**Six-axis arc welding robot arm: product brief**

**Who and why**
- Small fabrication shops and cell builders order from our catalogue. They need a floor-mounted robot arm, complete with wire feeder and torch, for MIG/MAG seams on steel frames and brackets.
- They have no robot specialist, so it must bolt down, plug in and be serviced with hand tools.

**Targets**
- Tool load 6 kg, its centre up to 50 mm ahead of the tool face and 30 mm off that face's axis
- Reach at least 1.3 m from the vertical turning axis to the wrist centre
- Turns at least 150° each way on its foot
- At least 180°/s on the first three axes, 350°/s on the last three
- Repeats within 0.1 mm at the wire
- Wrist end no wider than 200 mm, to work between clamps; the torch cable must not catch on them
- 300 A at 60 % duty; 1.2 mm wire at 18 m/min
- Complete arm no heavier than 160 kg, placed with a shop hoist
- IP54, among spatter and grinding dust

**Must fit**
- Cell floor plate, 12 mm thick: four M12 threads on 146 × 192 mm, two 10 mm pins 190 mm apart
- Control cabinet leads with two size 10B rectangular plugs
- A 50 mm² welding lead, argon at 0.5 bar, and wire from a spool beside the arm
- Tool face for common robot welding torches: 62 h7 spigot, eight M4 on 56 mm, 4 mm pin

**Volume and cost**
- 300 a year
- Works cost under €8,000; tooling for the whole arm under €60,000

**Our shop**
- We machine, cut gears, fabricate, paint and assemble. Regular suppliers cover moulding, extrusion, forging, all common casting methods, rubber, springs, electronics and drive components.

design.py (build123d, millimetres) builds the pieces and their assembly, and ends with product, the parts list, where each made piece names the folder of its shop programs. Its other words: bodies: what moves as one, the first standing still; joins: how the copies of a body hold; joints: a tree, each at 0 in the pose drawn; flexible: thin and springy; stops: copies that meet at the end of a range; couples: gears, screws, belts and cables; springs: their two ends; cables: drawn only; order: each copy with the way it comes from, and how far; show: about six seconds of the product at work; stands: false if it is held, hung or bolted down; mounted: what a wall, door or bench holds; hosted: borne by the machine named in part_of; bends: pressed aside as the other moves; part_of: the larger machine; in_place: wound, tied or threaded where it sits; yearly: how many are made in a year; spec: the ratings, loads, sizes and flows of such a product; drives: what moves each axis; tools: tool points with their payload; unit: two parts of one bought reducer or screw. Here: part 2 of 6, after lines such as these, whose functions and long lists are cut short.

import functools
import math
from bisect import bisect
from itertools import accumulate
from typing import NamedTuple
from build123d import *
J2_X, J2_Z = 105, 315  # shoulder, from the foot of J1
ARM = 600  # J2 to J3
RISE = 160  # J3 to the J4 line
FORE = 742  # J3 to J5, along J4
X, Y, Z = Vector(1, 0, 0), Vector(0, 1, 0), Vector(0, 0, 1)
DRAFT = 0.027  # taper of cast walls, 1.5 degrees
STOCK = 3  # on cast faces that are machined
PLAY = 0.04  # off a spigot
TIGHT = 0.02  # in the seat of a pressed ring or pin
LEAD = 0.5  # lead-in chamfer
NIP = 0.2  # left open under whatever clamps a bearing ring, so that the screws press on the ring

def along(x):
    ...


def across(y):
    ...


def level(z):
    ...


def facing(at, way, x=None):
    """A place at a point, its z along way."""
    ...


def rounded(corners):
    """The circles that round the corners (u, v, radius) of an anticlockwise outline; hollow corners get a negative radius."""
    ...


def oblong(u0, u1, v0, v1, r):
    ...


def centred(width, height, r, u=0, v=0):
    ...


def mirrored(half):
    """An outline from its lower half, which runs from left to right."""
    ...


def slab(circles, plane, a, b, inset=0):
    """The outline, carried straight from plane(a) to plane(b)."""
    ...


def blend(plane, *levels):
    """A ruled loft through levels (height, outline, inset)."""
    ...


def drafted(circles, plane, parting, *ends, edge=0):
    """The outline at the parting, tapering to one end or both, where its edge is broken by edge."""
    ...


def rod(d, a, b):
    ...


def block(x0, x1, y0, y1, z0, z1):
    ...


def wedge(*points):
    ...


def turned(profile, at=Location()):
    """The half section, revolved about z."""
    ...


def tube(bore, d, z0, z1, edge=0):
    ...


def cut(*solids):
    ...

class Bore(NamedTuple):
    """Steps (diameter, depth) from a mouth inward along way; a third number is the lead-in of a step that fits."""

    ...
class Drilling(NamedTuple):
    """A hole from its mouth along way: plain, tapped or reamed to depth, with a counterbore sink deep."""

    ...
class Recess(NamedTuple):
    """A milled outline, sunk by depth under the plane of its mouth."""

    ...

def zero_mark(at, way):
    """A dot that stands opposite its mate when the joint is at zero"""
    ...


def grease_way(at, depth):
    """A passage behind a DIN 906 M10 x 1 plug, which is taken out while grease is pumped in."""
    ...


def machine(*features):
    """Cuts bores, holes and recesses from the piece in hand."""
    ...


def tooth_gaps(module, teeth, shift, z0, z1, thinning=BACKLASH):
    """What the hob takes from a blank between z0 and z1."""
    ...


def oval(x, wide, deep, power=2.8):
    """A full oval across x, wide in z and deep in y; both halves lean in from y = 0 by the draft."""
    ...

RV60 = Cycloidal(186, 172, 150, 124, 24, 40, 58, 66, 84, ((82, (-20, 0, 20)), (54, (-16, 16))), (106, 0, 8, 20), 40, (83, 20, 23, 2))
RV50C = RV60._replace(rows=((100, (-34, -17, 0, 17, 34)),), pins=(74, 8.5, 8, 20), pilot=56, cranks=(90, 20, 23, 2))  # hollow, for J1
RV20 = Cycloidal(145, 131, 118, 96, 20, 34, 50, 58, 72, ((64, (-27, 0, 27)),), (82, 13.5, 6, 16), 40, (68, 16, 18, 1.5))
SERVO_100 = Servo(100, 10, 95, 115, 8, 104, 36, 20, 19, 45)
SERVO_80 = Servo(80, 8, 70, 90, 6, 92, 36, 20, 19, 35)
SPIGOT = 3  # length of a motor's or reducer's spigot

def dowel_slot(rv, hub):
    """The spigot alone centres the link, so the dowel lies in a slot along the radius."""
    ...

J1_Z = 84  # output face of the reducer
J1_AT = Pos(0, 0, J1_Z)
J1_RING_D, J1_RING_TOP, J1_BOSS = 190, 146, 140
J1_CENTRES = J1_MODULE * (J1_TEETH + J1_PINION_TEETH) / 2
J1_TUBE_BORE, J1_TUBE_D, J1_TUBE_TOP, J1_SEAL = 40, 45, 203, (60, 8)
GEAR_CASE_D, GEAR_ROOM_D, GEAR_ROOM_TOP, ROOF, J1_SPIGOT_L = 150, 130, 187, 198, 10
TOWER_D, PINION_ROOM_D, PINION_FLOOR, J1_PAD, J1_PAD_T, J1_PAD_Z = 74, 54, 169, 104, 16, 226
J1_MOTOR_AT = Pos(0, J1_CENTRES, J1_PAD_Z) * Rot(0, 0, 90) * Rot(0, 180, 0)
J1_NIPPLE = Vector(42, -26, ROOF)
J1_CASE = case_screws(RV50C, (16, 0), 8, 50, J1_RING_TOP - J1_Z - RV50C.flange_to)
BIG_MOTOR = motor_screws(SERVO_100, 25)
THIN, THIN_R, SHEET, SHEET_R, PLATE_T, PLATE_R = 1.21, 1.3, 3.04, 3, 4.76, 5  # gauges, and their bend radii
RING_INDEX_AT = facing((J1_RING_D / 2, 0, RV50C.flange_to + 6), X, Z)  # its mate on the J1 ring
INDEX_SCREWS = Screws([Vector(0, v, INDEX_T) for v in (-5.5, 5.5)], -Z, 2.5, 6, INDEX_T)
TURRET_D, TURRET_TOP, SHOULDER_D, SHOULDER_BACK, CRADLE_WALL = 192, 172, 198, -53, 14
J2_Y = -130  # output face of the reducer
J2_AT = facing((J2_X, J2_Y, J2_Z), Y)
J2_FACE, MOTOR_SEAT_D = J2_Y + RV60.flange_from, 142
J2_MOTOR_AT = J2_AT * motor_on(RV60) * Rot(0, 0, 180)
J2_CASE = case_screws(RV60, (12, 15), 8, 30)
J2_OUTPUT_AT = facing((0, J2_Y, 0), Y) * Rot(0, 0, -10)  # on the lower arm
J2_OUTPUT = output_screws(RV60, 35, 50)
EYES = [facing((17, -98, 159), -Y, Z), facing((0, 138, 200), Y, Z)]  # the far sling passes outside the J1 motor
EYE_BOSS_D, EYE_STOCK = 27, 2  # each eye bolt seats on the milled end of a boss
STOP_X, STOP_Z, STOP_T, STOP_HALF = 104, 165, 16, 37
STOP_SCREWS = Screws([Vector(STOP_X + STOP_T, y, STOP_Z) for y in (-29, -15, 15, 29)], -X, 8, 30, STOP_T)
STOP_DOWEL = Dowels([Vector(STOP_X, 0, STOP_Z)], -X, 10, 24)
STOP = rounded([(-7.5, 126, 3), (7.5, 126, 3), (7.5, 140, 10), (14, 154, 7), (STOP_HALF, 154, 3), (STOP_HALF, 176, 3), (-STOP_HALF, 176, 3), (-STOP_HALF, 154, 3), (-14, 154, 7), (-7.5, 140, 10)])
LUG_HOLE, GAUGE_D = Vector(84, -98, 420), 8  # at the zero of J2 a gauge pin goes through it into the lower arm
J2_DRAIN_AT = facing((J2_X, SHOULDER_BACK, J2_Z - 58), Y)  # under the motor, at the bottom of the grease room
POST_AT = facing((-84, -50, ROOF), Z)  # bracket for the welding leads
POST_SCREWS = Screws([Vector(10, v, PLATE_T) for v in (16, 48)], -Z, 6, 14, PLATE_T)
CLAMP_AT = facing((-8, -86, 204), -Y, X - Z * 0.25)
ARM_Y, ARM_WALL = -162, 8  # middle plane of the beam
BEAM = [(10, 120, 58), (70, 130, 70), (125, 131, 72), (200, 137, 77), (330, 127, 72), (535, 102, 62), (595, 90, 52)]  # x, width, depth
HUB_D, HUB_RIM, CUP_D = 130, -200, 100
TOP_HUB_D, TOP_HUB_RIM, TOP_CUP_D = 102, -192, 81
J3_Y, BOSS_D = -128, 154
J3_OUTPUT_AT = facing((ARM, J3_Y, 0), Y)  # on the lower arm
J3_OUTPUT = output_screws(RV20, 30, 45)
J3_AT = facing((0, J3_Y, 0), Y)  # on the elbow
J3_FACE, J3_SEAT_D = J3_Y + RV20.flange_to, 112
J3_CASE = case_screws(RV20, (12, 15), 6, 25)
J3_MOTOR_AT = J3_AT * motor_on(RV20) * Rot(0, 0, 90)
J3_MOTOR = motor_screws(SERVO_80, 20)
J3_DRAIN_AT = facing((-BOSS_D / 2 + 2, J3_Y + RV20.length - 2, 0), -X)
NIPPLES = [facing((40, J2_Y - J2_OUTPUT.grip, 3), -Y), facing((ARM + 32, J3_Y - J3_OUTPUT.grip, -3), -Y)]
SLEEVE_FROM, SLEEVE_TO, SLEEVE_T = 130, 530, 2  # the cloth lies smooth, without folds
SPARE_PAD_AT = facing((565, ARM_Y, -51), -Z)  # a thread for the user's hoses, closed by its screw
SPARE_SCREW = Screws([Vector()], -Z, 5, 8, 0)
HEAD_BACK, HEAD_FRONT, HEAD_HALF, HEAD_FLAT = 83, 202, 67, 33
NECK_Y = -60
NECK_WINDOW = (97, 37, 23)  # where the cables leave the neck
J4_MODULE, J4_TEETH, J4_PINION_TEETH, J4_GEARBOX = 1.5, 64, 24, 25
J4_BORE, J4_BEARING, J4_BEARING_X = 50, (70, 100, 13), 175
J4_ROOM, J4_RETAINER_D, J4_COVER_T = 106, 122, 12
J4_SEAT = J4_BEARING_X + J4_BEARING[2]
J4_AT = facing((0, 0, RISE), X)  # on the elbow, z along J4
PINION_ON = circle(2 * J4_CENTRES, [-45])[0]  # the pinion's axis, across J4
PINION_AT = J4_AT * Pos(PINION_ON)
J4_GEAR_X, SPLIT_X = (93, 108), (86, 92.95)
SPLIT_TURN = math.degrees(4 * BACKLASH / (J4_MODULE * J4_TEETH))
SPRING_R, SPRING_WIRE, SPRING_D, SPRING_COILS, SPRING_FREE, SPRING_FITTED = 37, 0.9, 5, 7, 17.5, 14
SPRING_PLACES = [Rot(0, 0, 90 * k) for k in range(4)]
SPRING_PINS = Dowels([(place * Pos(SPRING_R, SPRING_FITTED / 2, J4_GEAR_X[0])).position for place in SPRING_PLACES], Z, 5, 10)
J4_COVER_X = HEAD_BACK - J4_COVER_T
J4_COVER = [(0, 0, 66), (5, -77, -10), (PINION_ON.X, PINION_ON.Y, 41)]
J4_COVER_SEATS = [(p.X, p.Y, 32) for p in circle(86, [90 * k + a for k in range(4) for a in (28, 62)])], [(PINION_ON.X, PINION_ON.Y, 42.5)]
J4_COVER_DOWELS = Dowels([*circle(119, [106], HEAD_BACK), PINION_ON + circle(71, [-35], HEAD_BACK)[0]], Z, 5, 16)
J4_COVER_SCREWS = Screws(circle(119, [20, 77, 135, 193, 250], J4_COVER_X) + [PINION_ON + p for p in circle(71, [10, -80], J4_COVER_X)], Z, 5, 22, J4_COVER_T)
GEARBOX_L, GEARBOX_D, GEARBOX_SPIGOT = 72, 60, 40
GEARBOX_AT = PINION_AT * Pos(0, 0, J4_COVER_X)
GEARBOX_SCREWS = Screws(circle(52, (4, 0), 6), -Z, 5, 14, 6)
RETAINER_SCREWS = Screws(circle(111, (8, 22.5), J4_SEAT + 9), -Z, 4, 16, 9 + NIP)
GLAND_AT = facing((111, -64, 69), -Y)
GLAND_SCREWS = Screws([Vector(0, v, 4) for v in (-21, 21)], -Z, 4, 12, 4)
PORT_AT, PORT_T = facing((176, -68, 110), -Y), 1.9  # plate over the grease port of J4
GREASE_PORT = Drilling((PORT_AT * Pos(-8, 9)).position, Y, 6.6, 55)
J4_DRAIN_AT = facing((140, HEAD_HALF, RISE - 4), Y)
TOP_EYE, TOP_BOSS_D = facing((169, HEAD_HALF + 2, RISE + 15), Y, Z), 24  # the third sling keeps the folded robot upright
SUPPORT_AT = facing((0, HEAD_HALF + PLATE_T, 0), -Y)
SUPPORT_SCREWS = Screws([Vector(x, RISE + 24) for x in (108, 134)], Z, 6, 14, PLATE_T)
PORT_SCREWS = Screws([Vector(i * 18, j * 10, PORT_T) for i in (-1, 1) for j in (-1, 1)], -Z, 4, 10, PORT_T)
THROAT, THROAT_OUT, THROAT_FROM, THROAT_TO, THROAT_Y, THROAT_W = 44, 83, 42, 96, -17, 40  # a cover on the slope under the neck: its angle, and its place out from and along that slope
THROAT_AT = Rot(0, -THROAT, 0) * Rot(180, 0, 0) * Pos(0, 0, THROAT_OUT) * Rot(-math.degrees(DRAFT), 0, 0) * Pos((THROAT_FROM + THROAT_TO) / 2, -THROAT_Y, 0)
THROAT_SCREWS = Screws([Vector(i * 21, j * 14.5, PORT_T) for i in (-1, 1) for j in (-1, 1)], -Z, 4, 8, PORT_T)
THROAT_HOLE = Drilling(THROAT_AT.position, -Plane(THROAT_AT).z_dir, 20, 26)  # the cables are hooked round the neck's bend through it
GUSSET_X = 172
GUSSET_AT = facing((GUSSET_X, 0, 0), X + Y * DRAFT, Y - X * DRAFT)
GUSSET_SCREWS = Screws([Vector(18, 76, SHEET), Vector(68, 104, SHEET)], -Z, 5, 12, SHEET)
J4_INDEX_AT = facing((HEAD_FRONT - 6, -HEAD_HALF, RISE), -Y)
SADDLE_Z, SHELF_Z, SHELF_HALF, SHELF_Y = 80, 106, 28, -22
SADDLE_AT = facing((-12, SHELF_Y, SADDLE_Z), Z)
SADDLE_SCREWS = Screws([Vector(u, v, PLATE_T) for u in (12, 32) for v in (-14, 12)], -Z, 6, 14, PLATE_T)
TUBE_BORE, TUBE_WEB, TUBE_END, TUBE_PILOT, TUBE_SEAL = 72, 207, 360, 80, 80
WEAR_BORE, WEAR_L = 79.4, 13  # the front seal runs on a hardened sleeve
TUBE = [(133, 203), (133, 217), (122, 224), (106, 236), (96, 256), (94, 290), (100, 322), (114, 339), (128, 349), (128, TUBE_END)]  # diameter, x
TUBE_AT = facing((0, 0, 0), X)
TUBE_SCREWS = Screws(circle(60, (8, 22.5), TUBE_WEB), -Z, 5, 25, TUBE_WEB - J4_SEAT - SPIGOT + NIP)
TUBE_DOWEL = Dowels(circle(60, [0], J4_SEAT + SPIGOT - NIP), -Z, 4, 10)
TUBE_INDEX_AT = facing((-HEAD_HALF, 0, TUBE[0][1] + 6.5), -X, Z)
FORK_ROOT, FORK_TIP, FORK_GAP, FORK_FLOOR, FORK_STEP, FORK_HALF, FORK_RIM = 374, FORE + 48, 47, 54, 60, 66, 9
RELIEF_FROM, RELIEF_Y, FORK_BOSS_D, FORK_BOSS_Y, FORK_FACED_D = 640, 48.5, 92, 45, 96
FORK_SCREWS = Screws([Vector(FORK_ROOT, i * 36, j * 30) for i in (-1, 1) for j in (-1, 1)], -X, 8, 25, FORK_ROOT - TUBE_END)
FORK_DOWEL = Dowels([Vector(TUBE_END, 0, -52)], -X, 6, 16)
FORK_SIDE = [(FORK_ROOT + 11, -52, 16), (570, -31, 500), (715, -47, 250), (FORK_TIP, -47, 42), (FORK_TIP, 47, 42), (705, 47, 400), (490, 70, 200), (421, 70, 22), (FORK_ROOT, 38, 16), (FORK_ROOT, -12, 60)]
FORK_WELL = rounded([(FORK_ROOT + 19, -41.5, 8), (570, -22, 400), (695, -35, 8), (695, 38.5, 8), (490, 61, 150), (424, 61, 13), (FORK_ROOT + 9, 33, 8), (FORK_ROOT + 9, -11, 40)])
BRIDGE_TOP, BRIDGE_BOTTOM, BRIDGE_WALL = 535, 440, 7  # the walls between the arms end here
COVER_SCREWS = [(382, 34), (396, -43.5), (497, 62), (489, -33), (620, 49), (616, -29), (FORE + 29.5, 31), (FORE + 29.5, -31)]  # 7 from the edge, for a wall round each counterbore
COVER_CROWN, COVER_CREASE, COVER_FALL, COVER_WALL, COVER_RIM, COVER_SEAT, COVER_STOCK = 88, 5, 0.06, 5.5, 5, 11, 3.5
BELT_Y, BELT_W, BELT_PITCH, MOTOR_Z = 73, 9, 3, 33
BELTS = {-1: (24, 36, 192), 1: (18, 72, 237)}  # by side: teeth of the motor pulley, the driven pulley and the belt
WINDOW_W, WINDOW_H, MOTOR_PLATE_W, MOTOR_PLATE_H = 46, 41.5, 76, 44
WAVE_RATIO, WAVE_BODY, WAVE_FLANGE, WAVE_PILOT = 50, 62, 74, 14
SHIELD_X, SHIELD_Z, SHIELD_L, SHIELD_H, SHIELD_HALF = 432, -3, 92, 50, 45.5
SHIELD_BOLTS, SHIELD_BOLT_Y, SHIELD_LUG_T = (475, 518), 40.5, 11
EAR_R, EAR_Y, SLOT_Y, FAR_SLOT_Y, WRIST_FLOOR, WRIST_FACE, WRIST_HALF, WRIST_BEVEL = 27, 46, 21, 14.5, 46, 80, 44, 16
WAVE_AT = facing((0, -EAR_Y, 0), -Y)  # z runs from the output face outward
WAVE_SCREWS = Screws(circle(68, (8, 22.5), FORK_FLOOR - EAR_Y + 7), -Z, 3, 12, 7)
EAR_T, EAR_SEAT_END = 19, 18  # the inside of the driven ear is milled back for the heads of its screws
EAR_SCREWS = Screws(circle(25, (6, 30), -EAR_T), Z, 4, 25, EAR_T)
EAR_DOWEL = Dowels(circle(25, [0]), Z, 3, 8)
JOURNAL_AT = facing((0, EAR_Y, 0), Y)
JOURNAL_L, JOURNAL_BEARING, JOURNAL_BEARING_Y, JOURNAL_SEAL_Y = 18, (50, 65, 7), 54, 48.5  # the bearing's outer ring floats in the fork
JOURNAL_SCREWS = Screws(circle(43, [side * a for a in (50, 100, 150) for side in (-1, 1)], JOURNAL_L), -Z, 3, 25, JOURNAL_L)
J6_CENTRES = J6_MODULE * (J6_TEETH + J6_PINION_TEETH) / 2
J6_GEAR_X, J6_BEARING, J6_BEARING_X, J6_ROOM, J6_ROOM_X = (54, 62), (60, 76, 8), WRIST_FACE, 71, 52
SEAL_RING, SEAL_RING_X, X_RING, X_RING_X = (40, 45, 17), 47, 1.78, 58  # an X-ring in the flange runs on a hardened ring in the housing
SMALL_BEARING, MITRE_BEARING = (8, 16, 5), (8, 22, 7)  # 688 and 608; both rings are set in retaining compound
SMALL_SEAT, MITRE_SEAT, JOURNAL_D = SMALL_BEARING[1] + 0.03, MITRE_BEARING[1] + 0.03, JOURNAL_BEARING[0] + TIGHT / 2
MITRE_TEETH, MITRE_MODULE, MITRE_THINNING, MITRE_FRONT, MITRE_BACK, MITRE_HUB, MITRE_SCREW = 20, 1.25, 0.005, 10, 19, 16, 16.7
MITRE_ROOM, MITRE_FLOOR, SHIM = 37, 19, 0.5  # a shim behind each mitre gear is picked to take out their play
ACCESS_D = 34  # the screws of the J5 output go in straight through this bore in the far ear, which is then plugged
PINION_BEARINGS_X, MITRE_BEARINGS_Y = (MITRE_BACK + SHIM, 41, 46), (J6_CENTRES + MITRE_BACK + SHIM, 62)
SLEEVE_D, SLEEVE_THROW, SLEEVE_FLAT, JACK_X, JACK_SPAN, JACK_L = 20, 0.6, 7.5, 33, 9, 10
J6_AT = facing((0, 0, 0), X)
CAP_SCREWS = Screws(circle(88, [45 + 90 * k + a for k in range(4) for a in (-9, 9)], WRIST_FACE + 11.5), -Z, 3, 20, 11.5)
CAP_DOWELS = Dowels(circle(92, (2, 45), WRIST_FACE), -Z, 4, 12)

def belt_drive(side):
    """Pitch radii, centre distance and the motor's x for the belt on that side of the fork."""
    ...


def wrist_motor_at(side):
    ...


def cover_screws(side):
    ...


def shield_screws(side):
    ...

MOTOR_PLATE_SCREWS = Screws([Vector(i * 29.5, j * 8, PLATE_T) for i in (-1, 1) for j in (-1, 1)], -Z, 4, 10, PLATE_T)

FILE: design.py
def eye_seat(eye):
    """What is milled off the boss of an eye bolt."""
    return eye * rod(EYE_BOSS_D + 2, (0, 0, 0), (0, 0, EYE_STOCK + 1))


def turret_web(toe, grow=0):
    return [(-34, 166, 8), (toe - 7, 158, 7), (J2_X, J2_Z, SHOULDER_D / 2 + grow)]


@functools.cache
def gear_case():
    """The roof over the J1 gears, the tower of their motor, and the pad for the lead bracket"""
    under_pad = J1_PAD_Z - J1_PAD_T
    with BuildPart() as case:
        add(turned([(0, TURRET_TOP - 8), (GEAR_CASE_D, TURRET_TOP - 8), (GEAR_CASE_D, ROOF, 9), (0, ROOF)]))
        add(slab(oblong(-88, -40, SHOULDER_BACK, 17, 8), level, TURRET_TOP - 8, ROOF))
        add(turned([(0, PINION_FLOOR - 13), (TOWER_D - 10, PINION_FLOOR - 9), (TOWER_D, PINION_FLOOR - 3), (TOWER_D, under_pad - 10), (TOWER_D + 20, under_pad), (0, under_pad)], Pos(0, J1_CENTRES)))
        add(slab(centred(J1_PAD, J1_PAD, 12, 0, J1_CENTRES), level, under_pad, J1_PAD_Z + STOCK))
        add(EYES[1] * rod(EYE_BOSS_D, (0, 0, EYE_STOCK), (0, 0, -28)))
    return case.part


@functools.cache
def turret_skin():
    foot, r = J1_RING_TOP, TURRET_D / 2
    with BuildPart() as skin:
        add(turned([(0, foot - 6), (J1_BOSS - 10, foot - 6), (TURRET_D, foot - 2), (TURRET_D, TURRET_TOP - 6), (TURRET_D - 10, TURRET_TOP), (0, TURRET_TOP + 3)]))
        add(blend(across, (-70, turret_web(64, -0.6), 0), (-50, turret_web(80, 1.2), 0), (0, turret_web(r, 2.6), 0), (8, turret_web(r - 1, 2.3), 0.3)))
        add(drafted([(J2_X, J2_Z, SHOULDER_D / 2 + 0.6)], across, -54, J2_FACE - STOCK))
        add(wedge((60, -69, 156), (48, -69, 166), (128, -104, 223), (143, -104, 227), (172, -69, 247), (108, -69, 230)))  # rib under the shoulder
        add(drafted(rounded([(-24, 162, 5), (44, 162, 5), (62, 188, 5), (-24, 188, 5)]), across, -66, -88, edge=3))
        add(drafted(rounded([(-22, 180, 5), (56, 180, 5), (94, 232, 5), (-22, 232, 5)]), across, -66, -80, edge=3))
        add(drafted([(CLAMP_AT.position.X, CLAMP_AT.position.Z, 12)], across, -66, CLAMP_AT.position.Y))
        add(drafted(oblong(65, 103, 400, 430, 4), across, SHOULDER_BACK + 2, LUG_HOLE.Y, edge=1.5))
        add(drafted(oblong(76, STOP_X + STOCK, STOP_Z - 13, STOP_Z + 13, 4), across, 0, -STOP_HALF - 2, STOP_HALF + 2))  # pad for the stop
        add(drafted([(EYES[0].position.X, EYES[0].position.Z, EYE_BOSS_D / 2)], across, 0, EYES[0].position.Y - EYE_STOCK))  # boss for the eye bolt
        add(gear_case())
    return skin.part


@functools.cache
def turret_room():
    """The place of both motors, and the room of the J1 gears."""
    with BuildPart() as room:
        add(slab([(-100, TURRET_TOP + 8, 8), (84, TURRET_TOP + 8, 8), (J2_X, J2_Z, SHOULDER_D / 2 - CRADLE_WALL), (-100, 420, 8)], across, SHOULDER_BACK, 110))
        add(wedge(*[(x, y, z) for x in (-100, 215) for y, z in ((SHOULDER_BACK, 440), (SHOULDER_BACK, 378), (-22, 330), (110, 318), (110, 440))]))
        add(wedge(*[(x, y, z) for x, y in ((148, 10), (215, -26), (215, 20), (148, 20)) for z in (205, 440)]))
        cut(gear_case())
        add([rod(GEAR_ROOM_D, Z * (J1_RING_TOP - 25), Z * GEAR_ROOM_TOP), rod(J1_TUBE_BORE, Z * GEAR_ROOM_TOP, Z * ROOF)])
        add(rod(PINION_ROOM_D, (0, J1_CENTRES, PINION_FLOOR), (0, J1_CENTRES, J1_PAD_Z + STOCK)))
        cut(slab(oblong(J2_X - 52, J2_X + 52, J2_Z - 52, J2_Z + 52, 12), across, SHOULDER_BACK - 1, J2_Y + RV60.motor_at + STOCK))
    return room.part


@functools.cache
def turret_recess():
    """The reducer's bore as cast."""
    steps = [(RV60.flange - 4, J2_FACE - 10), (RV60.flange - 6, -93), (RV60.body - 5, -93), (RV60.body - 7, -73), (RV60.carrier, -73), (RV60.carrier - 2, -65), (89, -65), (87, -42)]
    return turned([(0, steps[0][1]), *steps, (0, -42)], facing((J2_X, 0, J2_Z), Y))


def reducer_bore(rv, servo, at, sunk):
    """The seat of a cycloidal reducer and its motor; sunk: the reducer's flange lies in it too."""
    mouth = rv.flange_from if sunk else rv.flange_to
    steps = [(rv.flange + 2, rv.flange_to - mouth)] * sunk + [(rv.body, rv.case_to + 2 - mouth, 1), (rv.carrier + 4, rv.length + 2 - mouth), (servo.spigot, rv.motor_at - mouth, 0)]
    return Bore((at * Pos(0, 0, mouth)).position, Y, steps)


TURRET_BORES = [
    reducer_bore(RV60, SERVO_100, J2_AT, True),
    Bore(Z * J1_RING_TOP, Z, [(J1_BOSS, J1_SPIGOT_L + 1, 1)]),
    Bore(Z * GEAR_ROOM_TOP, Z, [(J1_SEAL[0], J1_SEAL[1], LEAD), (J1_TUBE_D + 3, ROOF + 1 - GEAR_ROOM_TOP)]),
    Bore(J1_MOTOR_AT.position, -Z, [(SERVO_100.spigot, SPIGOT + 1, LEAD)]),
]
OPEN_HOLES = (2, 6, 7)  # three of the foot's threads go through, and hold it on the mill
FOOT_HOLES = [J1_CASE.on(J1_AT).tapped((TURRET_TOP - J1_RING_TOP) * (k in OPEN_HOLES))[k] for k in range(len(J1_CASE.points))]
TURRET_HOLES = [
    *FOOT_HOLES,
    *J2_CASE.on(J2_AT).tapped(),
    *BIG_MOTOR.on(J1_MOTOR_AT).tapped(J1_PAD_T),
    Drilling(LUG_HOLE, Y, GAUGE_D, SHOULDER_BACK - LUG_HOLE.Y, "reamed"),
]
J2_MOTOR_HOLES = BIG_MOTOR.on(J2_MOTOR_AT).tapped(RV60.motor_at - RV60.length - 2)
STOP_DOWEL_SEAT = Drilling(STOP_DOWEL.points[0], STOP_DOWEL.way, STOP_DOWEL.d - TIGHT, STOP_DOWEL.length / 2, through=False)  # reamed to the bottom
TURRET_SIDE_HOLES = [
    *STOP_SCREWS.tapped(),
    *POST_SCREWS.on(POST_AT).tapped(),
    Drilling(J1_NIPPLE, -Z, 6, ROOF - GEAR_ROOM_TOP, "tapped"),
    *[Drilling(eye.position, -Plane(eye).z_dir, 8, 15, "tapped", False) for eye in EYES],
    Drilling(J2_DRAIN_AT.position, -Y, 10, SHOULDER_BACK - J2_Y - RV60.length - 2, "tapped"),
    Drilling(CLAMP_AT.position, Y, 6, 12, "tapped", False),
]


def make_turret():
    with BuildPart() as turret:
        add(turret_skin())
        cut(turret_room())
        cut(turret_recess())
        cut(block(-110, 110, -110, 110, 120, J1_RING_TOP))  # foot
        cut(block(-10, 220, -120, J2_FACE, 200, 430))  # rim of the shoulder
        cut(J2_MOTOR_AT * rod(MOTOR_SEAT_D, (0, 0, 0), (0, 0, -10)))
        cut(block(STOP_X, STOP_X + 30, -60, 60, STOP_Z - 16, STOP_Z + 15))  # seat of the stop
        cut(slab(centred(J1_PAD + 2, J1_PAD + 2, 1, 0, J1_CENTRES), level, J1_PAD_Z, J1_PAD_Z + 5))  # seat of the J1 motor
        cut(*[eye_seat(eye) for eye in EYES])
        machine(*TURRET_BORES, *TURRET_HOLES, *J2_MOTOR_HOLES, *TURRET_SIDE_HOLES, STOP_DOWEL_SEAT)
    return turret.part


def beam(x0, x1, grow=0):
    """The lower arm's beam between two places, grown or shrunk all round."""
    def size(x):
        a, b = next((a, b) for a, b in zip(BEAM, BEAM[1:]) if x <= b[0])
        return [p + (q - p) * (x - a[0]) / (b[0] - a[0]) + 2 * grow for p, q in zip(a[1:], b[1:])]

    places = [x0, *(row[0] for row in BEAM if x0 < row[0] < x1), x1]
    return Solid.make_loft([Pos(0, ARM_Y, 0) * oval(x, *size(x)) for x in places], ruled=True)


@functools.cache
def arm_skin():
    with BuildPart() as skin:
        add(beam(BEAM[0][0], BEAM[-1][0]))
        for x, d, face, rim in ((0, HUB_D, J2_Y, HUB_RIM), (ARM, TOP_HUB_D, J3_Y, TOP_HUB_RIM)):
            add(turned([(0, rim), (d - 16, rim), (d - 11, rim + 1), (d - 8, rim + 4), (d, ARM_Y + 0.5), (d - 2, face + STOCK), (0, face + STOCK)], facing((x, 0, 0), Y)))
        add(blend(across, (ARM_Y - 5, [(0, 0, 60), (78, 0, 52)], 0), (HUB_RIM + 4, [(0, 0, 60), (78, 0, 50)], 1), (HUB_RIM, [(0, 0, 60), (78, 0, 50)], 4)))  # lips round the cups
        add(drafted(rounded(mirrored([(SLEEVE_TO + 2, -38, 5), (ARM, -46, 5)])), across, ARM_Y - 14, TOP_HUB_RIM, edge=2))
        add(drafted(centred(16, 14, 2, SPARE_PAD_AT.position.X, SPARE_PAD_AT.position.Z + 7), across, ARM_Y, ARM_Y - 18, ARM_Y + 18))
    return skin.part


CUPS = [([(0, 0, CUP_D / 2), (78, 0, 38)], J2_Y - J2_OUTPUT.grip, HUB_RIM), ([(ARM - 55, 0, 28), (ARM, 0, TOP_CUP_D / 2)], J3_Y - J3_OUTPUT.grip, TOP_HUB_RIM)]  # outline, floor, rim


@functools.cache
def arm_room():
    with BuildPart() as room:
        add(beam(72, ARM - 56, -ARM_WALL))
        for outline, floor, rim in CUPS:
            add(blend(across, (floor - 2, outline, 2), (floor - 5, outline, 0), (rim - 3, outline, -1.5)))
    return room.part


ARM_BORES = [
    Bore(Vector(0, J2_Y + 10, 0), -Y, [(RV60.body + 8, 10), (RV60.pilot, 14, LEAD)]),
    Bore(Vector(ARM, J3_Y + 10, 0), -Y, [(RV20.body + 8, 10), (RV20.pilot, 14, LEAD)]),
    Bore(Vector(0, CUPS[0][1] - 6, 0), Y, [(CUP_D - 2, 6)]),
    Bore(Vector(ARM, CUPS[1][1] - 6, 0), Y, [(TOP_CUP_D - 2, 6)]),
]
HUB_HOLES = J2_OUTPUT.on(J2_OUTPUT_AT).clear(), J3_OUTPUT.on(J3_OUTPUT_AT).clear()
HUB_SLOTS = dowel_slot(RV60, J2_OUTPUT_AT), dowel_slot(RV20, J3_OUTPUT_AT)
GAUGE_HOLE = Drilling(Vector(LUG_HOLE.Z - J2_Z, J2_Y + 4, J2_X - LUG_HOLE.X), -Y, GAUGE_D, 16, "reamed")
ARM_MARK = zero_mark(Vector(ARM, J3_Y - 4, TOP_HUB_D / 2 - 0.8), -Z)
SPARE_HOLE = SPARE_SCREW.on(SPARE_PAD_AT).tapped()[0]
NIPPLE_HOLES = [
    *[Drilling(nipple.position, Y, 5, screws.grip) for nipple, screws in zip(NIPPLES, (J2_OUTPUT, J3_OUTPUT))],
    *[Drilling(nipple.position, Y, 6, 8, "tapped", False) for nipple in NIPPLES],
]
TIE_HOLES = [Drilling(Vector(x, ARM_Y + 40, z), -Y, 6.6, 26) for x, half in ((84, 29), (ARM - 68, 17)) for z in (-half, half)]  # for the ties that hold the harness


def make_lower_arm():
    with BuildPart() as arm:
        add(arm_skin())
        cut(arm_room())
        machine(*ARM_BORES)
        machine(*HUB_HOLES[0], *HUB_HOLES[1], *HUB_SLOTS, GAUGE_HOLE, ARM_MARK, SPARE_HOLE, *NIPPLE_HOLES, *TIE_HOLES)
    return arm.part


def neck(front, chin, nape, grow):
    """The side outline of the elbow, from the J3 boss up to the head."""
    return [(0, 0, BOSS_D / 2 + grow), (158, chin - 52, -60), (front - 8, chin + 21, 8), (front - 8, 125, 8), (nape + 42, 125, 8), (nape, 116, -30)]


GEAR_BOSS = [(4, 68, 8), (PINION_ON.X, RISE + PINION_ON.Y, 41), (4, 135, 8)]  # across x


@functools.cache
def elbow_skin():
    h, f = HEAD_HALF, HEAD_FLAT
    between = lambda x0, x1: drafted(oblong(x0, x1, 40, 250, 4), across, 0, -100, 100)
    head = rounded([(0, RISE - h - 1, 60), (f, RISE - h, 8), (h, RISE - f, 8), (h, RISE + f, 8), (f, RISE + h, 8), (0, RISE + h + 1, 60), (-f, RISE + h, 8), (-h, RISE + f, 8), (-h, RISE - f, 8), (-f, RISE - h, 8)])
    with BuildPart() as skin:
        add(slab(head, along, HEAD_BACK - 10, HEAD_FRONT + 10))
        add(turned([(0, 0), (170, 0), (170, HEAD_FRONT - 45), (2 * h + 1, HEAD_FRONT + 2), (110, HEAD_FRONT + 5), (0, HEAD_FRONT + 5)], J4_AT), mode=Mode.INTERSECT)
        add(slab(GEAR_BOSS, along, HEAD_BACK - 10, 140) & between(0, 124))
        add(between(HEAD_BACK - 4.5, 220), mode=Mode.INTERSECT)
        add(slab(GEAR_BOSS, along, 140, 190) & between(GUSSET_X - 17, GUSSET_X))  # rib for the hanger
        add(blend(across, (NECK_Y, neck(178, 20, 70, 0), 1.5), (NECK_Y + 4, neck(182, 19, 68, 0.4), 0.4), (-26, neck(200, 12, 52, 1), 0), (0, neck(201, 10, 51, 1.8), -0.7), (6, neck(201, 10, 51, 1.6), -0.4)))
        cut(wedge((160, -64, 20), (210, -64, 10), (210, -64, 90), (210, -8, 14), (203, -27, 66), (176, -64, 45)))
        add(drafted([(0, 0, BOSS_D / 2 - 2.6)], across, NECK_Y + 2, J3_FACE - STOCK))
        fillet(skin.edges(Select.NEW), 4)
        add(blend(across, (NECK_Y + 2, [(0, 0, 68), (84, 34, 22)], 0), (J3_FACE + 6, [(0, 0, 60), (21, 8.5, 48.5)], 0)))
        fillet(skin.edges(Select.NEW), 4)
        add(drafted(oblong(-10, 34, 60, SADDLE_Z + STOCK + 1, 4), across, 0, SHELF_Y - SHELF_HALF, 5))  # saddle for the feeder
        add(blend(across, (-50, [(GLAND_AT.position.X, GLAND_AT.position.Z, 32)], 0), (GLAND_AT.position.Y, [(GLAND_AT.position.X, GLAND_AT.position.Z, 27)], 0)))
        add(drafted(oblong(150, 201, 93, 130, 4), across, -20, PORT_AT.position.Y))
        add(drafted(oblong(185, HEAD_FRONT + STOCK, 79, 102, 3), across, 0, -23, 5))  # pad under the head's face
        add(Rot(0, -THROAT, 0) * drafted(oblong(THROAT_FROM - 2, THROAT_TO + 1, -THROAT_OUT, 14 - THROAT_OUT, 1.5), across, 0, THROAT_Y - THROAT_W / 2 - 2, 5))  # pad for the neck cover
        add(drafted([(TOP_EYE.position.X, TOP_EYE.position.Z, TOP_BOSS_D / 2)], across, HEAD_HALF - 2, TOP_EYE.position.Y + EYE_STOCK))  # boss for the eye bolt
    return skin.part


@functools.cache
def elbow_rooms():
    """The bore of J4; and the place of the J3 motor with the cable room in the neck."""
    bore = turned([(0, HEAD_BACK - 10), (J4_ROOM - 4, HEAD_BACK - 10), (J4_ROOM - 4, J4_BEARING_X - 14), (88, J4_BEARING_X - 7), (88, J4_SEAT + 3), (116, J4_SEAT + 3), (116, HEAD_FRONT + 10), (0, HEAD_FRONT + 10)], J4_AT)
    seat = J3_Y + RV20.motor_at
    with BuildPart() as room:
        add(turned([(0, J3_FACE - 10), (112, J3_FACE - 10), (112, -79), (94, -79), (94, -71), (64, -71), (64, seat + 2), (122, seat + 2), (126, 14), (0, 14)], facing((0, 0, 0), Y)))
        add(blend(across, *[(y, [(30, 12, 36), (front, 52, 14), (front, 78, 14), (108, 74, 20)], 0) for y, front in ((-50, 150), (-24, 174), (-3, 175))]))
        add(slab([NECK_WINDOW], across, -4, 14))
    return bore, room.part


ELBOW_BORES = [
    reducer_bore(RV20, SERVO_80, J3_AT, False),
    Bore(Vector(HEAD_FRONT, 0, RISE), -X, [(J4_RETAINER_D, HEAD_FRONT - J4_SEAT + NIP, LEAD), (J4_BEARING[1], HEAD_FRONT - J4_BEARING_X, LEAD), (93, HEAD_FRONT - J4_BEARING_X + 12)]),
    Bore(Vector(HEAD_BACK, 0, RISE), X, [(J4_ROOM, 28, LEAD)]),
    Bore((PINION_AT * Pos(0, 0, HEAD_BACK)).position, X, [(44, 34)]),
    Bore(GLAND_AT.position, Y, [(32, 15)]),
]
ELBOW_HOLES = [
    *J3_CASE.on(J3_AT).tapped(),
    *RETAINER_SCREWS.on(J4_AT).tapped(),
    *J4_COVER_SCREWS.on(J4_AT).tapped(),
    *J4_COVER_DOWELS.on(J4_AT).seats(),
    *GLAND_SCREWS.on(GLAND_AT).tapped(),
    *PORT_SCREWS.on(PORT_AT).tapped(),
    GREASE_PORT,
    *INDEX_SCREWS.on(J4_INDEX_AT).tapped(),
    *SADDLE_SCREWS.on(SADDLE_AT).tapped(),
]
J3_MOTOR_HOLES = J3_MOTOR.on(J3_MOTOR_AT).tapped(RV20.motor_at - RV20.length - 2)
THROAT_THREADS = THROAT_SCREWS.on(THROAT_AT).tapped()
ELBOW_SIDE_HOLES = [
    *GUSSET_SCREWS.on(GUSSET_AT).tapped(17),
    *SUPPORT_SCREWS.on(SUPPORT_AT).tapped(),
    THROAT_HOLE,
    Drilling(TOP_EYE.position, -Y, 8, 15, "tapped", False),
    *grease_way(J3_DRAIN_AT, -J3_DRAIN_AT.position.X - RV20.carrier / 2),
    *grease_way(J4_DRAIN_AT, HEAD_HALF - J4_ROOM / 2 + 8),
    zero_mark(Vector(3.4 - BOSS_D / 2, J3_FACE + 5, 0), X),
]


def make_elbow():
    with BuildPart() as elbow:
        add(elbow_skin())
        cut(*elbow_rooms())
        cut(block(-90, 90, -110, J3_FACE, -90, 90))  # seat of the J3 reducer
        cut(J3_MOTOR_AT * rod(J3_SEAT_D, (0, 0, 0), (0, 0, -4)))
        cut(block(HEAD_FRONT, 220, -80, 80, RISE - 85, RISE + 80))
        cut(*[J4_AT * slab(seat, level, HEAD_BACK - 24, HEAD_BACK) for seat in J4_COVER_SEATS])
        cut(block(-14, 38, -70, 10, SADDLE_Z, SADDLE_Z + 10), eye_seat(TOP_EYE))
        machine(*ELBOW_BORES)
        machine(*ELBOW_HOLES, *J3_MOTOR_HOLES)
        machine(*ELBOW_SIDE_HOLES)
        cut(*[THROAT_AT * hole.solid() for hole in THROAT_SCREWS.tapped()])
    return elbow.part


@functools.cache
def tube_skin():
    flare = TUBE[1:-1]
    with BuildPart() as skin:
        with BuildSketch(Plane.XZ):
            with BuildLine():
                Polyline((flare[0][0] / 2, flare[0][1]), (TUBE[0][0] / 2, TUBE[0][1] - 2), (TUBE_SEAL / 2 + STOCK, TUBE[0][1] - 6), (TUBE_SEAL / 2 + STOCK, J4_SEAT - 2), (20, J4_SEAT - 5), (0, J4_SEAT - 5),
                         (0, TUBE_END + 7), (34, TUBE_END + 7), (TUBE[-1][0] / 2, TUBE_END + 2), (flare[-1][0] / 2, flare[-1][1]))
                Spline(*[(d / 2, x) for d, x in flare[::-1]])
            make_face()
        revolve(axis=Axis.Z)
        add(drafted(oblong(-12, 12, 334, 356, 4), along, 0, -66, 66, edge=2))  # lugs for the zeroing gauge
        add(drafted(oblong(-11, 11, TUBE[0][1] - 2, TUBE[0][1] + 13, 2), along, -50, -HEAD_HALF))  # pad for the index plate
    return skin.part


@functools.cache
def tube_room():
    return turned([(0, J4_SEAT - 10), (J4_BORE - 6, J4_SEAT - 10), (J4_BORE - 6, TUBE_WEB), (TUBE_BORE, TUBE_WEB), (TUBE_BORE, TUBE_END + 15), (0, TUBE_END + 15)])


TUBE_SECTION = [(J4_BORE, J4_SEAT + SPIGOT), (J4_BEARING[0], J4_SEAT + SPIGOT), (J4_BEARING[0], J4_SEAT, LEAD), (WEAR_BORE + TIGHT, J4_SEAT, 1), (WEAR_BORE + TIGHT, TUBE[0][1]), (136, TUBE[0][1]),  # what the lathe leaves
                (136, TUBE_END), (TUBE_PILOT - PLAY, TUBE_END), (TUBE_PILOT - PLAY, TUBE_END + SPIGOT, LEAD), (J4_BORE, TUBE_END + SPIGOT)]
TUBE_HOLES = [*FORK_SCREWS.on(TUBE_AT.inverse()).tapped(), *FORK_DOWEL.on(TUBE_AT.inverse()).seats(), *TUBE_DOWEL.on(Pos(0, 0, NIP)).mates()]
TUBE_SIDE_HOLES = [*INDEX_SCREWS.on(TUBE_INDEX_AT).tapped(), Drilling(Vector(-66, 0, 345), X, 3, 5, through=False)]


def make_forearm_tube():
    with BuildPart() as forearm:
        add(tube_skin())
        cut(tube_room())
        add(turned(TUBE_SECTION), mode=Mode.INTERSECT)
        machine(*TUBE_SCREWS.clear(), *TUBE_HOLES, *TUBE_SIDE_HOLES)
    return forearm.part


@functools.cache
def fork_skin():
    side = rounded(FORK_SIDE)
    with BuildPart() as skin:
        add(blend(across, (-FORK_HALF - 2, side, 0), (0, side, -FORK_HALF * DRAFT), (FORK_HALF + 2, side, 0)))
        add(turned([(0, TUBE_END - 6), (68, TUBE_END - 6), (TUBE[-1][0], TUBE_END - 2), (TUBE[-1][0], FORK_ROOT + 2), (96, FORK_ROOT + 30), (0, FORK_ROOT + 30)], TUBE_AT))
        for s in (-1, 1):
            bosses = [drafted([(x, z, 5)], across, s * FORK_STEP, s * (FORK_HALF + 2)) for x, z in COVER_SCREWS]
            cut(blend(across, (s * (FORK_HALF + 2), side, FORK_RIM), (s * FORK_STEP, side, FORK_RIM + 0.5)) - bosses)  # belt room
            cut(blend(across, (s * FORK_STEP, FORK_WELL, 3.5), (s * (FORK_FLOOR + 2), FORK_WELL, 5)))
    return skin.part


@functools.cache
def fork_room():
    """Between the arms, and the motor room at their root."""
    top = 70 - BRIDGE_WALL
    outline = rounded([(FORK_ROOT, -39, 1), (BRIDGE_BOTTOM, -39, 4), (BRIDGE_BOTTOM, -70, 1), (FORE + 70, -70, 1), (FORE + 70, 90, 1), (BRIDGE_TOP, 90, 1), (BRIDGE_TOP, top - 5, 3), (490, top, 30), (424, top, 12), (392, 40, 6), (FORK_ROOT, 40, 1)])
    with BuildPart() as room:
        add(slab(outline, across, -FORK_GAP, FORK_GAP))
        add(rod(TUBE_BORE, (TUBE_END - 10, 0, 0), (FORK_ROOT + 1, 0, 0)))
        add(block(RELIEF_FROM, FORE + 70, -RELIEF_Y, RELIEF_Y, -70, 90))
        for s in BELTS:
            cut(rod(FORK_BOSS_D, (FORE, s * FORK_BOSS_Y, 0), (FORE, s * FORK_FLOOR, 0)))
            cut(*[slab(centred(11, 18, 4, x, s * (SHIELD_BOLT_Y + 4.5)), level, SHIELD_Z + THIN, SHIELD_Z + THIN + SHIELD_LUG_T) for x in SHIELD_BOLTS])
    return room.part

def motor_window(side):
    x = belt_drive(side)[3]
    return oblong(x - WINDOW_W / 2, x + WINDOW_W / 2, MOTOR_Z - WINDOW_H / 2, MOTOR_Z + WINDOW_H / 2, 4)


def motor_seat(side):
    x, u, v = belt_drive(side)[3], MOTOR_PLATE_W / 2 + 3, MOTOR_PLATE_H / 2 + 1
    return oblong(x - u, x + u, MOTOR_Z - v, MOTOR_Z + v, 7.5)


FORK_FIXTURE_HOLES = [Drilling(Vector(x, s * FORK_STEP, z), -Y * s, 6.6, FORK_STEP - FORK_GAP) for s in BELTS for x, z in ((402, 18), (420, -26), (670, 26), (670, -20))]  # they hold it on the mill, and are plugged
FORK_BORES = [
    Bore(Vector(FORE, -FORK_HALF, 0), Y, [(WAVE_FLANGE + 1, FORK_HALF - FORK_FLOOR), (WAVE_BODY, FORK_HALF - FORK_BOSS_Y + 1, LEAD)]),
    Bore(Vector(FORE, FORK_STEP, 0), -Y, [(JOURNAL_BEARING[1], FORK_STEP - JOURNAL_SEAL_Y, LEAD), (WAVE_BODY, FORK_STEP - FORK_BOSS_Y + 1, 0)]),
    Bore(Vector(TUBE_END, 0, 0), X, [(TUBE_PILOT, SPIGOT + 1, LEAD)]),
]
FORK_HOLES = [
    *WAVE_SCREWS.on(Pos(FORE, 0, 0) * WAVE_AT).tapped(FORK_FLOOR - FORK_GAP),
    *[hole for s in BELTS for hole in cover_screws(s).tapped() + MOTOR_PLATE_SCREWS.on(wrist_motor_at(s)).tapped(FORK_FLOOR - FORK_GAP)],
    *FORK_DOWEL.mates(),
]
FORK_MARK = zero_mark(Vector(FORK_TIP + 0.5, -FORK_GAP - 3, 0), -X)
SHIELD_THREADS = [hole for s in BELTS for hole in shield_screws(s).tapped(SHIELD_LUG_T)]


def make_fork():
    with BuildPart() as fork:
        add(fork_skin())
        cut(fork_room())
        cut(block(TUBE_END - 10, TUBE_END, -70, 70, -70, 70))
        for s in BELTS:
            cut(slab(oblong(350, 810, -70, 90, 1), across, s * FORK_HALF, s * (FORK_HALF + 5)))  # seat of the cover
            cut(slab(motor_seat(s), across, s * FORK_FLOOR, s * FORK_HALF))
            cut(slab(motor_window(s), across, s * FORK_GAP, s * FORK_FLOOR))
        cut(rod(FORK_FACED_D, (FORE, -FORK_GAP, 0), (FORE, FORK_GAP, 0)))
        machine(*FORK_BORES)
        machine(*FORK_HOLES, *FORK_FIXTURE_HOLES, *FORK_SCREWS.clear(), *SHIELD_THREADS, FORK_MARK)
    return fork.part


def roof(drop):
    """What lies under the two slopes of a fork cover's crown, lowered by drop."""
    y = lambda z: COVER_CROWN - drop - abs(z - COVER_CREASE) * COVER_FALL
    section = Wire.make_polygon([(350, 50, -70), (350, y(-70), -70), (350, y(COVER_CREASE), COVER_CREASE), (350, y(90), 90), (350, 50, 90)])
    return Solid.extrude(Face(section), X * 470)


@functools.cache
def cover_skin(side):
    outline, rim = rounded(FORK_SIDE), FORK_HALF - COVER_STOCK
    with BuildPart() as skin:
        add(blend(across, (rim, outline, 0), (FORK_HALF + 12, outline, 0.5), (FORK_HALF + 16, outline, 2), (COVER_CROWN + 1, outline, 9)))
        add(roof(0), mode=Mode.INTERSECT)
        bosses = [drafted([(x, z, 5.6)], across, COVER_CROWN, rim) for x, z in COVER_SCREWS]
        cut(blend(across, (rim, outline, COVER_RIM), (FORK_HALF + 12, outline, COVER_RIM + 0.5), (FORK_HALF + 14, outline, COVER_RIM + 1.7), (COVER_CROWN, outline, COVER_RIM + 9)) - bosses & roof(COVER_WALL))
        crown = lambda x, z: Vector(x, COVER_CROWN - (abs(z - COVER_CREASE)) * COVER_FALL + 1.2, z)
        for a, b in (((421, -2), (446, 23)), ((444, -2), (478, 33)), ((470, -2), (505, 38))):  # three slanted flutes
            cut(rod(5, crown(*a) + Y * 0.9, crown(*b) + Y * 0.4))
        cut(*[Pos(crown(x, -24) + Y * 1.8) * Solid.make_sphere(4) for x in (406, 426, 446)])
        if side < 0:
            mirror(about=Plane.XZ, mode=Mode.REPLACE)
    return skin.part


def cover_holes(side):
    return cover_screws(side).clear(sink=COVER_CROWN - FORK_HALF - COVER_SEAT)


def fork_cover(side):
    with BuildPart() as cover:
        add(cover_skin(side))
        cut(block(350, 810, -FORK_HALF, FORK_HALF, -70, 90))
        machine(*cover_holes(side))
    return cover.part


def make_near_cover():
    return fork_cover(-1)


def make_far_cover():
    return fork_cover(1)


def wrist_section(half_y, r=5):
    h, b = WRIST_HALF, WRIST_BEVEL
    return rounded(mirrored([(-half_y, b - h, r), (b - EAR_Y, -h, r), (EAR_Y - b, -h, r), (half_y, b - h, r)]))


@functools.cache
def wrist_skin():
    face, ear = WRIST_FACE + 2, EAR_Y + 2
    with BuildPart() as skin:
        add(slab([(0, 0, EAR_R), (WRIST_FLOOR + 14, 8 - WRIST_HALF, 12), (face + 9, -WRIST_HALF, 8), (face + 9, WRIST_HALF, 8), (WRIST_FLOOR + 14, WRIST_HALF - 8, 12)], across, -60, 60))
        add(blend(along, (face, wrist_section(ear + 1.5), -0.5), (-EAR_R - 1, wrist_section(ear + 1.5), 2)), mode=Mode.INTERSECT)
        cable_way = oblong(-SLOT_Y, FAR_SLOT_Y, -60, 60, 8)
        cut(blend(along, (-EAR_R - 1, cable_way, -1.8), (WRIST_FLOOR - 3, cable_way, 0), (WRIST_FLOOR, cable_way, 3)))
    return skin.part


WRIST_BORES = [
    Bore(Vector(WRIST_FACE, 0, 0), -X, [(J6_ROOM, WRIST_FACE - J6_ROOM_X), (SEAL_RING[1] - TIGHT, WRIST_FACE - SEAL_RING_X, LEAD), (SEAL_RING[0] + 1, WRIST_FACE - WRIST_FLOOR + 4)]),
    Bore(Vector(WRIST_FACE, J6_CENTRES, SLEEVE_THROW), -X, [(SLEEVE_D, WRIST_FACE - PINION_BEARINGS_X[0], 0), (MITRE_HUB + 2, WRIST_FACE - 15)]),
    Bore(Vector(0, EAR_Y, 0), -Y, [(MITRE_ROOM, EAR_Y - MITRE_FLOOR, LEAD), (ACCESS_D, EAR_Y - FAR_SLOT_Y + 1)]),
    Bore(Vector(0, -EAR_Y, 0), Y, [(WAVE_PILOT, SPIGOT + 1, LEAD)]),
]
EAR_HOLES = EAR_SCREWS.on(WAVE_AT).clear()
WRIST_HOLES = [*JOURNAL_SCREWS.on(JOURNAL_AT).tapped(), *CAP_SCREWS.on(J6_AT).tapped(), *CAP_DOWELS.on(J6_AT).seats(), *EAR_DOWEL.on(WAVE_AT).mates(), zero_mark(Vector(FORK_TIP - FORE + 5, -EAR_Y, 0), Y)]
JACKS = [Vector(JACK_X, J6_CENTRES + side * JACK_SPAN / 2, SLEEVE_FLAT) for side in (-1, 1)]
JACK_SEAT_Z, JACK_SEAT_D, JACK_THREAD = 32, 7, 14  # the outer hole lies in the bevel, so both start on a spot face
JACK_SEATS = [Recess([(p.X, p.Y, JACK_SEAT_D / 2)], level(WRIST_HALF), WRIST_HALF - JACK_SEAT_Z) for p in JACKS]
JACK_HOLES = [Drilling(Vector(p.X, p.Y, JACK_SEAT_Z), -Z, 4, JACK_SEAT_Z - p.Z, "tapped", True, 5, JACK_SEAT_Z - p.Z - JACK_THREAD) for p in JACKS]


def make_wrist_housing():
    with BuildPart() as wrist:
        add(wrist_skin())
        cut(block(WRIST_FACE, 100, -60, 60, -60, 60), block(-40, 100, EAR_Y, 60, -60, 60), block(-40, 100, -60, -EAR_Y, -60, 60))
        cut(block(-40, EAR_SEAT_END, EAR_T - EAR_Y, 0, -60, 60))
        machine(*WRIST_BORES)
        machine(*WRIST_HOLES, *EAR_HOLES, *JACK_SEATS, *JACK_HOLES)
    return wrist.part


# ================================================================ turned and milled pieces
# Half sections are (diameter, z) or (diameter, z, chamfer), and z is the lathe's axis.
def lathe_work(section, *features):
    with BuildPart() as piece:
        add(turned(section))
        if features:
            machine(*features)
    return piece.part


RING_FOOT, RING_TOP = RV50C.flange_to, J1_RING_TOP - J1_Z
RING_END, RING_BORE, RING_SPIGOT = RING_TOP + J1_SPIGOT_L, RV50C.carrier + 3, J1_BOSS - 3 * PLAY
RING_GROOVE = (J1_BOSS - 3, RING_TOP + 3.5, RING_TOP + 6.5)  # for the O-ring that closes the gear room
J1_RING = [(RV50C.body, RING_FOOT, 1), (J1_RING_D, RING_FOOT, 1), (J1_RING_D, RING_TOP, 1), (RING_SPIGOT, RING_TOP), (RING_SPIGOT, RING_GROOVE[1]), RING_GROOVE[:2], RING_GROOVE[::2], (RING_SPIGOT, RING_GROOVE[2]),
           (RING_SPIGOT, RING_END, 1), (RING_BORE, RING_END, LEAD), (RING_BORE, RV50C.case_to + 0.5), (RV50C.body, RV50C.case_to + 0.5)]
J1_RING_HOLES = [*J1_CASE.clear(start=RV50C.flange_to - RV50C.flange_from), *INDEX_SCREWS.on(RING_INDEX_AT).tapped()]


def make_j1_ring():
    return lathe_work(J1_RING, *J1_RING_HOLES)


STOP_HOLES = [*STOP_SCREWS.clear(), *STOP_DOWEL.mates(STOP_T)]


def make_j1_stop():
    with BuildPart() as stop:
        add(slab(STOP, along, STOP_X, STOP_X + STOP_T))
        machine(*STOP_HOLES)
    return stop.part


SHAFT_END, SHAFT_SEAT = J4_SEAT + SPIGOT - NIP, J4_BEARING[0] - 0.02
J4_TIP, J4_WAIST = J4_MODULE * (J4_TEETH + 2), (J4_GEAR_X[1] + 3, J4_BEARING_X - 10)
SPLIT_BORE, CIRCLIP_T = 60, 1.5
SPLIT_SEAT = SPLIT_BORE - 1.5 * PLAY
CIRCLIP_GROOVE = (59.2, SPLIT_X[0] - 1.6, SPLIT_X[0])  # for a snap ring SW 60
J4_SHAFT = [(J4_BORE, J4_COVER_X, 1), (SPLIT_SEAT, J4_COVER_X, 1.5), (SPLIT_SEAT, CIRCLIP_GROOVE[1]), CIRCLIP_GROOVE[:2], CIRCLIP_GROOVE[::2], (SPLIT_SEAT, CIRCLIP_GROOVE[2]), (SPLIT_SEAT, J4_GEAR_X[0]),
            (J4_TIP, J4_GEAR_X[0]), (J4_TIP, J4_GEAR_X[1]), (78, J4_GEAR_X[1]), (78, J4_WAIST[0]), (60, J4_WAIST[0]), (60, J4_WAIST[1]), (78, J4_WAIST[1]), (78, J4_BEARING_X),
            (SHAFT_SEAT, J4_BEARING_X), (SHAFT_SEAT, SHAFT_END, LEAD), (J4_BORE, SHAFT_END, LEAD)]
J4_SHAFT_HOLES = [*TUBE_SCREWS.tapped(), *TUBE_DOWEL.seats(), *SPRING_PINS.seats()]


def make_j4_shaft():
    with BuildPart() as shaft:
        add(lathe_work(J4_SHAFT, *J4_SHAFT_HOLES))
        cut(tooth_gaps(J4_MODULE, J4_TEETH, 0, *J4_GEAR_X))
    return shaft.part


SPLIT_GEAR = [(SPLIT_BORE, SPLIT_X[0]), (J4_TIP, SPLIT_X[0]), (J4_TIP, SPLIT_X[1]), (SPLIT_BORE, SPLIT_X[1], LEAD)]
# Each pocket holds a spring and one of the shaft's pins; its far end keeps the teeth nearly in line until the pinion is in
POCKET_FLOOR, POCKET_END = SPLIT_X[1] - SPRING_D - 0.4, (SPRING_FITTED + SPRING_PINS.d) / 2
SPRING_POCKET = oblong(SPRING_R - 4, SPRING_R + 4, -POCKET_END, POCKET_END + 0.3, 1.6)
POCKET_PLANES = [Plane(place * Rot(0, 0, SPLIT_TURN)) for place in SPRING_PLACES]


def make_j4_split_gear():
    with BuildPart() as split_gear:
        add(lathe_work(SPLIT_GEAR))
        cut(tooth_gaps(J4_MODULE, J4_TEETH, 0, *SPLIT_X))
        cut(*[slab(SPRING_POCKET, plane.offset, POCKET_FLOOR, SPLIT_X[1]) for plane in POCKET_PLANES])
    return split_gear.part


def make_gear_spring():
    return lathe_work(tube(SPRING_D - 2 * SPRING_WIRE, SPRING_D, 0, SPRING_FITTED))


J4_PINION_X = (SPLIT_X[0] - 1, J4_GEAR_X[1] + 1)
J4_PINION_TIP, J4_KEY = J4_MODULE * (J4_PINION_TEETH + 2), (5, 9.3)
J4_PINION = [(14, J4_PINION_X[0], LEAD), (J4_PINION_TIP, J4_PINION_X[0]), (J4_PINION_TIP, J4_PINION_X[1], 1.5), (14, J4_PINION_X[1], LEAD)]


def make_j4_pinion():
    with BuildPart() as pinion:
        add(lathe_work(J4_PINION))
        cut(tooth_gaps(J4_MODULE, J4_PINION_TEETH, 0, *J4_PINION_X))
        cut(block(0, J4_KEY[1], -J4_KEY[0] / 2, J4_KEY[0] / 2, *J4_PINION_X))  # DIN 6885 keyway
    return pinion.part


J4_RETAINER = [(93, J4_SEAT), (J4_RETAINER_D - 0.1, J4_SEAT, LEAD), (J4_RETAINER_D - 0.1, HEAD_FRONT - 0.5, LEAD), (100, HEAD_FRONT - 0.5, LEAD), (100, J4_SEAT + 3), (93, J4_SEAT + 3)]
J4_RETAINER_HOLES = RETAINER_SCREWS.clear(sink=4.5)


def make_j4_retainer():
    return lathe_work(J4_RETAINER, *J4_RETAINER_HOLES)


J4_COVER_BORES = [Bore(Vector(0, 0, HEAD_BACK), -Z, [(80, 9, LEAD), (62, J4_COVER_T)]), Bore(PINION_ON + Z * HEAD_BACK, -Z, [(GEARBOX_SPIGOT, J4_COVER_T, 0)])]
J4_COVER_HOLES = [*J4_COVER_SCREWS.clear(), *J4_COVER_DOWELS.mates(), *GEARBOX_SCREWS.on(J4_AT.inverse() * GEARBOX_AT).clear(sink=6)]


def make_j4_gear_cover():
    with BuildPart() as cover:
        add(slab(J4_COVER, level, J4_COVER_X, HEAD_BACK))
        machine(*J4_COVER_BORES, *J4_COVER_HOLES)
    return cover.part


JOURNAL_SEATS = [y - EAR_Y for y in MITRE_BEARINGS_Y]
JOURNAL_COLLAR, JOURNAL_WEB, JOURNAL_NOSE = JOURNAL_BEARING_Y + JOURNAL_BEARING[2] - EAR_Y, JOURNAL_SEATS[0] + MITRE_BEARING[2], JOURNAL_SEATS[1] + MITRE_BEARING[2]
JOURNAL = [(32, -SPIGOT), (MITRE_ROOM - PLAY, -SPIGOT, LEAD), (MITRE_ROOM - PLAY, 0), (JOURNAL_D, 0, 1), (JOURNAL_D, JOURNAL_COLLAR), (54, JOURNAL_COLLAR), (54, JOURNAL_L, LEAD), (28, JOURNAL_L), (28, JOURNAL_NOSE, LEAD),
           (MITRE_SEAT, JOURNAL_NOSE, 0.3), (MITRE_SEAT, JOURNAL_SEATS[1]), (19.5, JOURNAL_SEATS[1]), (19.5, JOURNAL_WEB), (MITRE_SEAT, JOURNAL_WEB), (MITRE_SEAT, 3.5, LEAD), (32, 3.5)]
JOURNAL_HOLES = JOURNAL_SCREWS.clear()


def make_wrist_journal():
    return lathe_work(JOURNAL, *JOURNAL_HOLES)


SHAFT_D = SMALL_BEARING[0] - 0.02
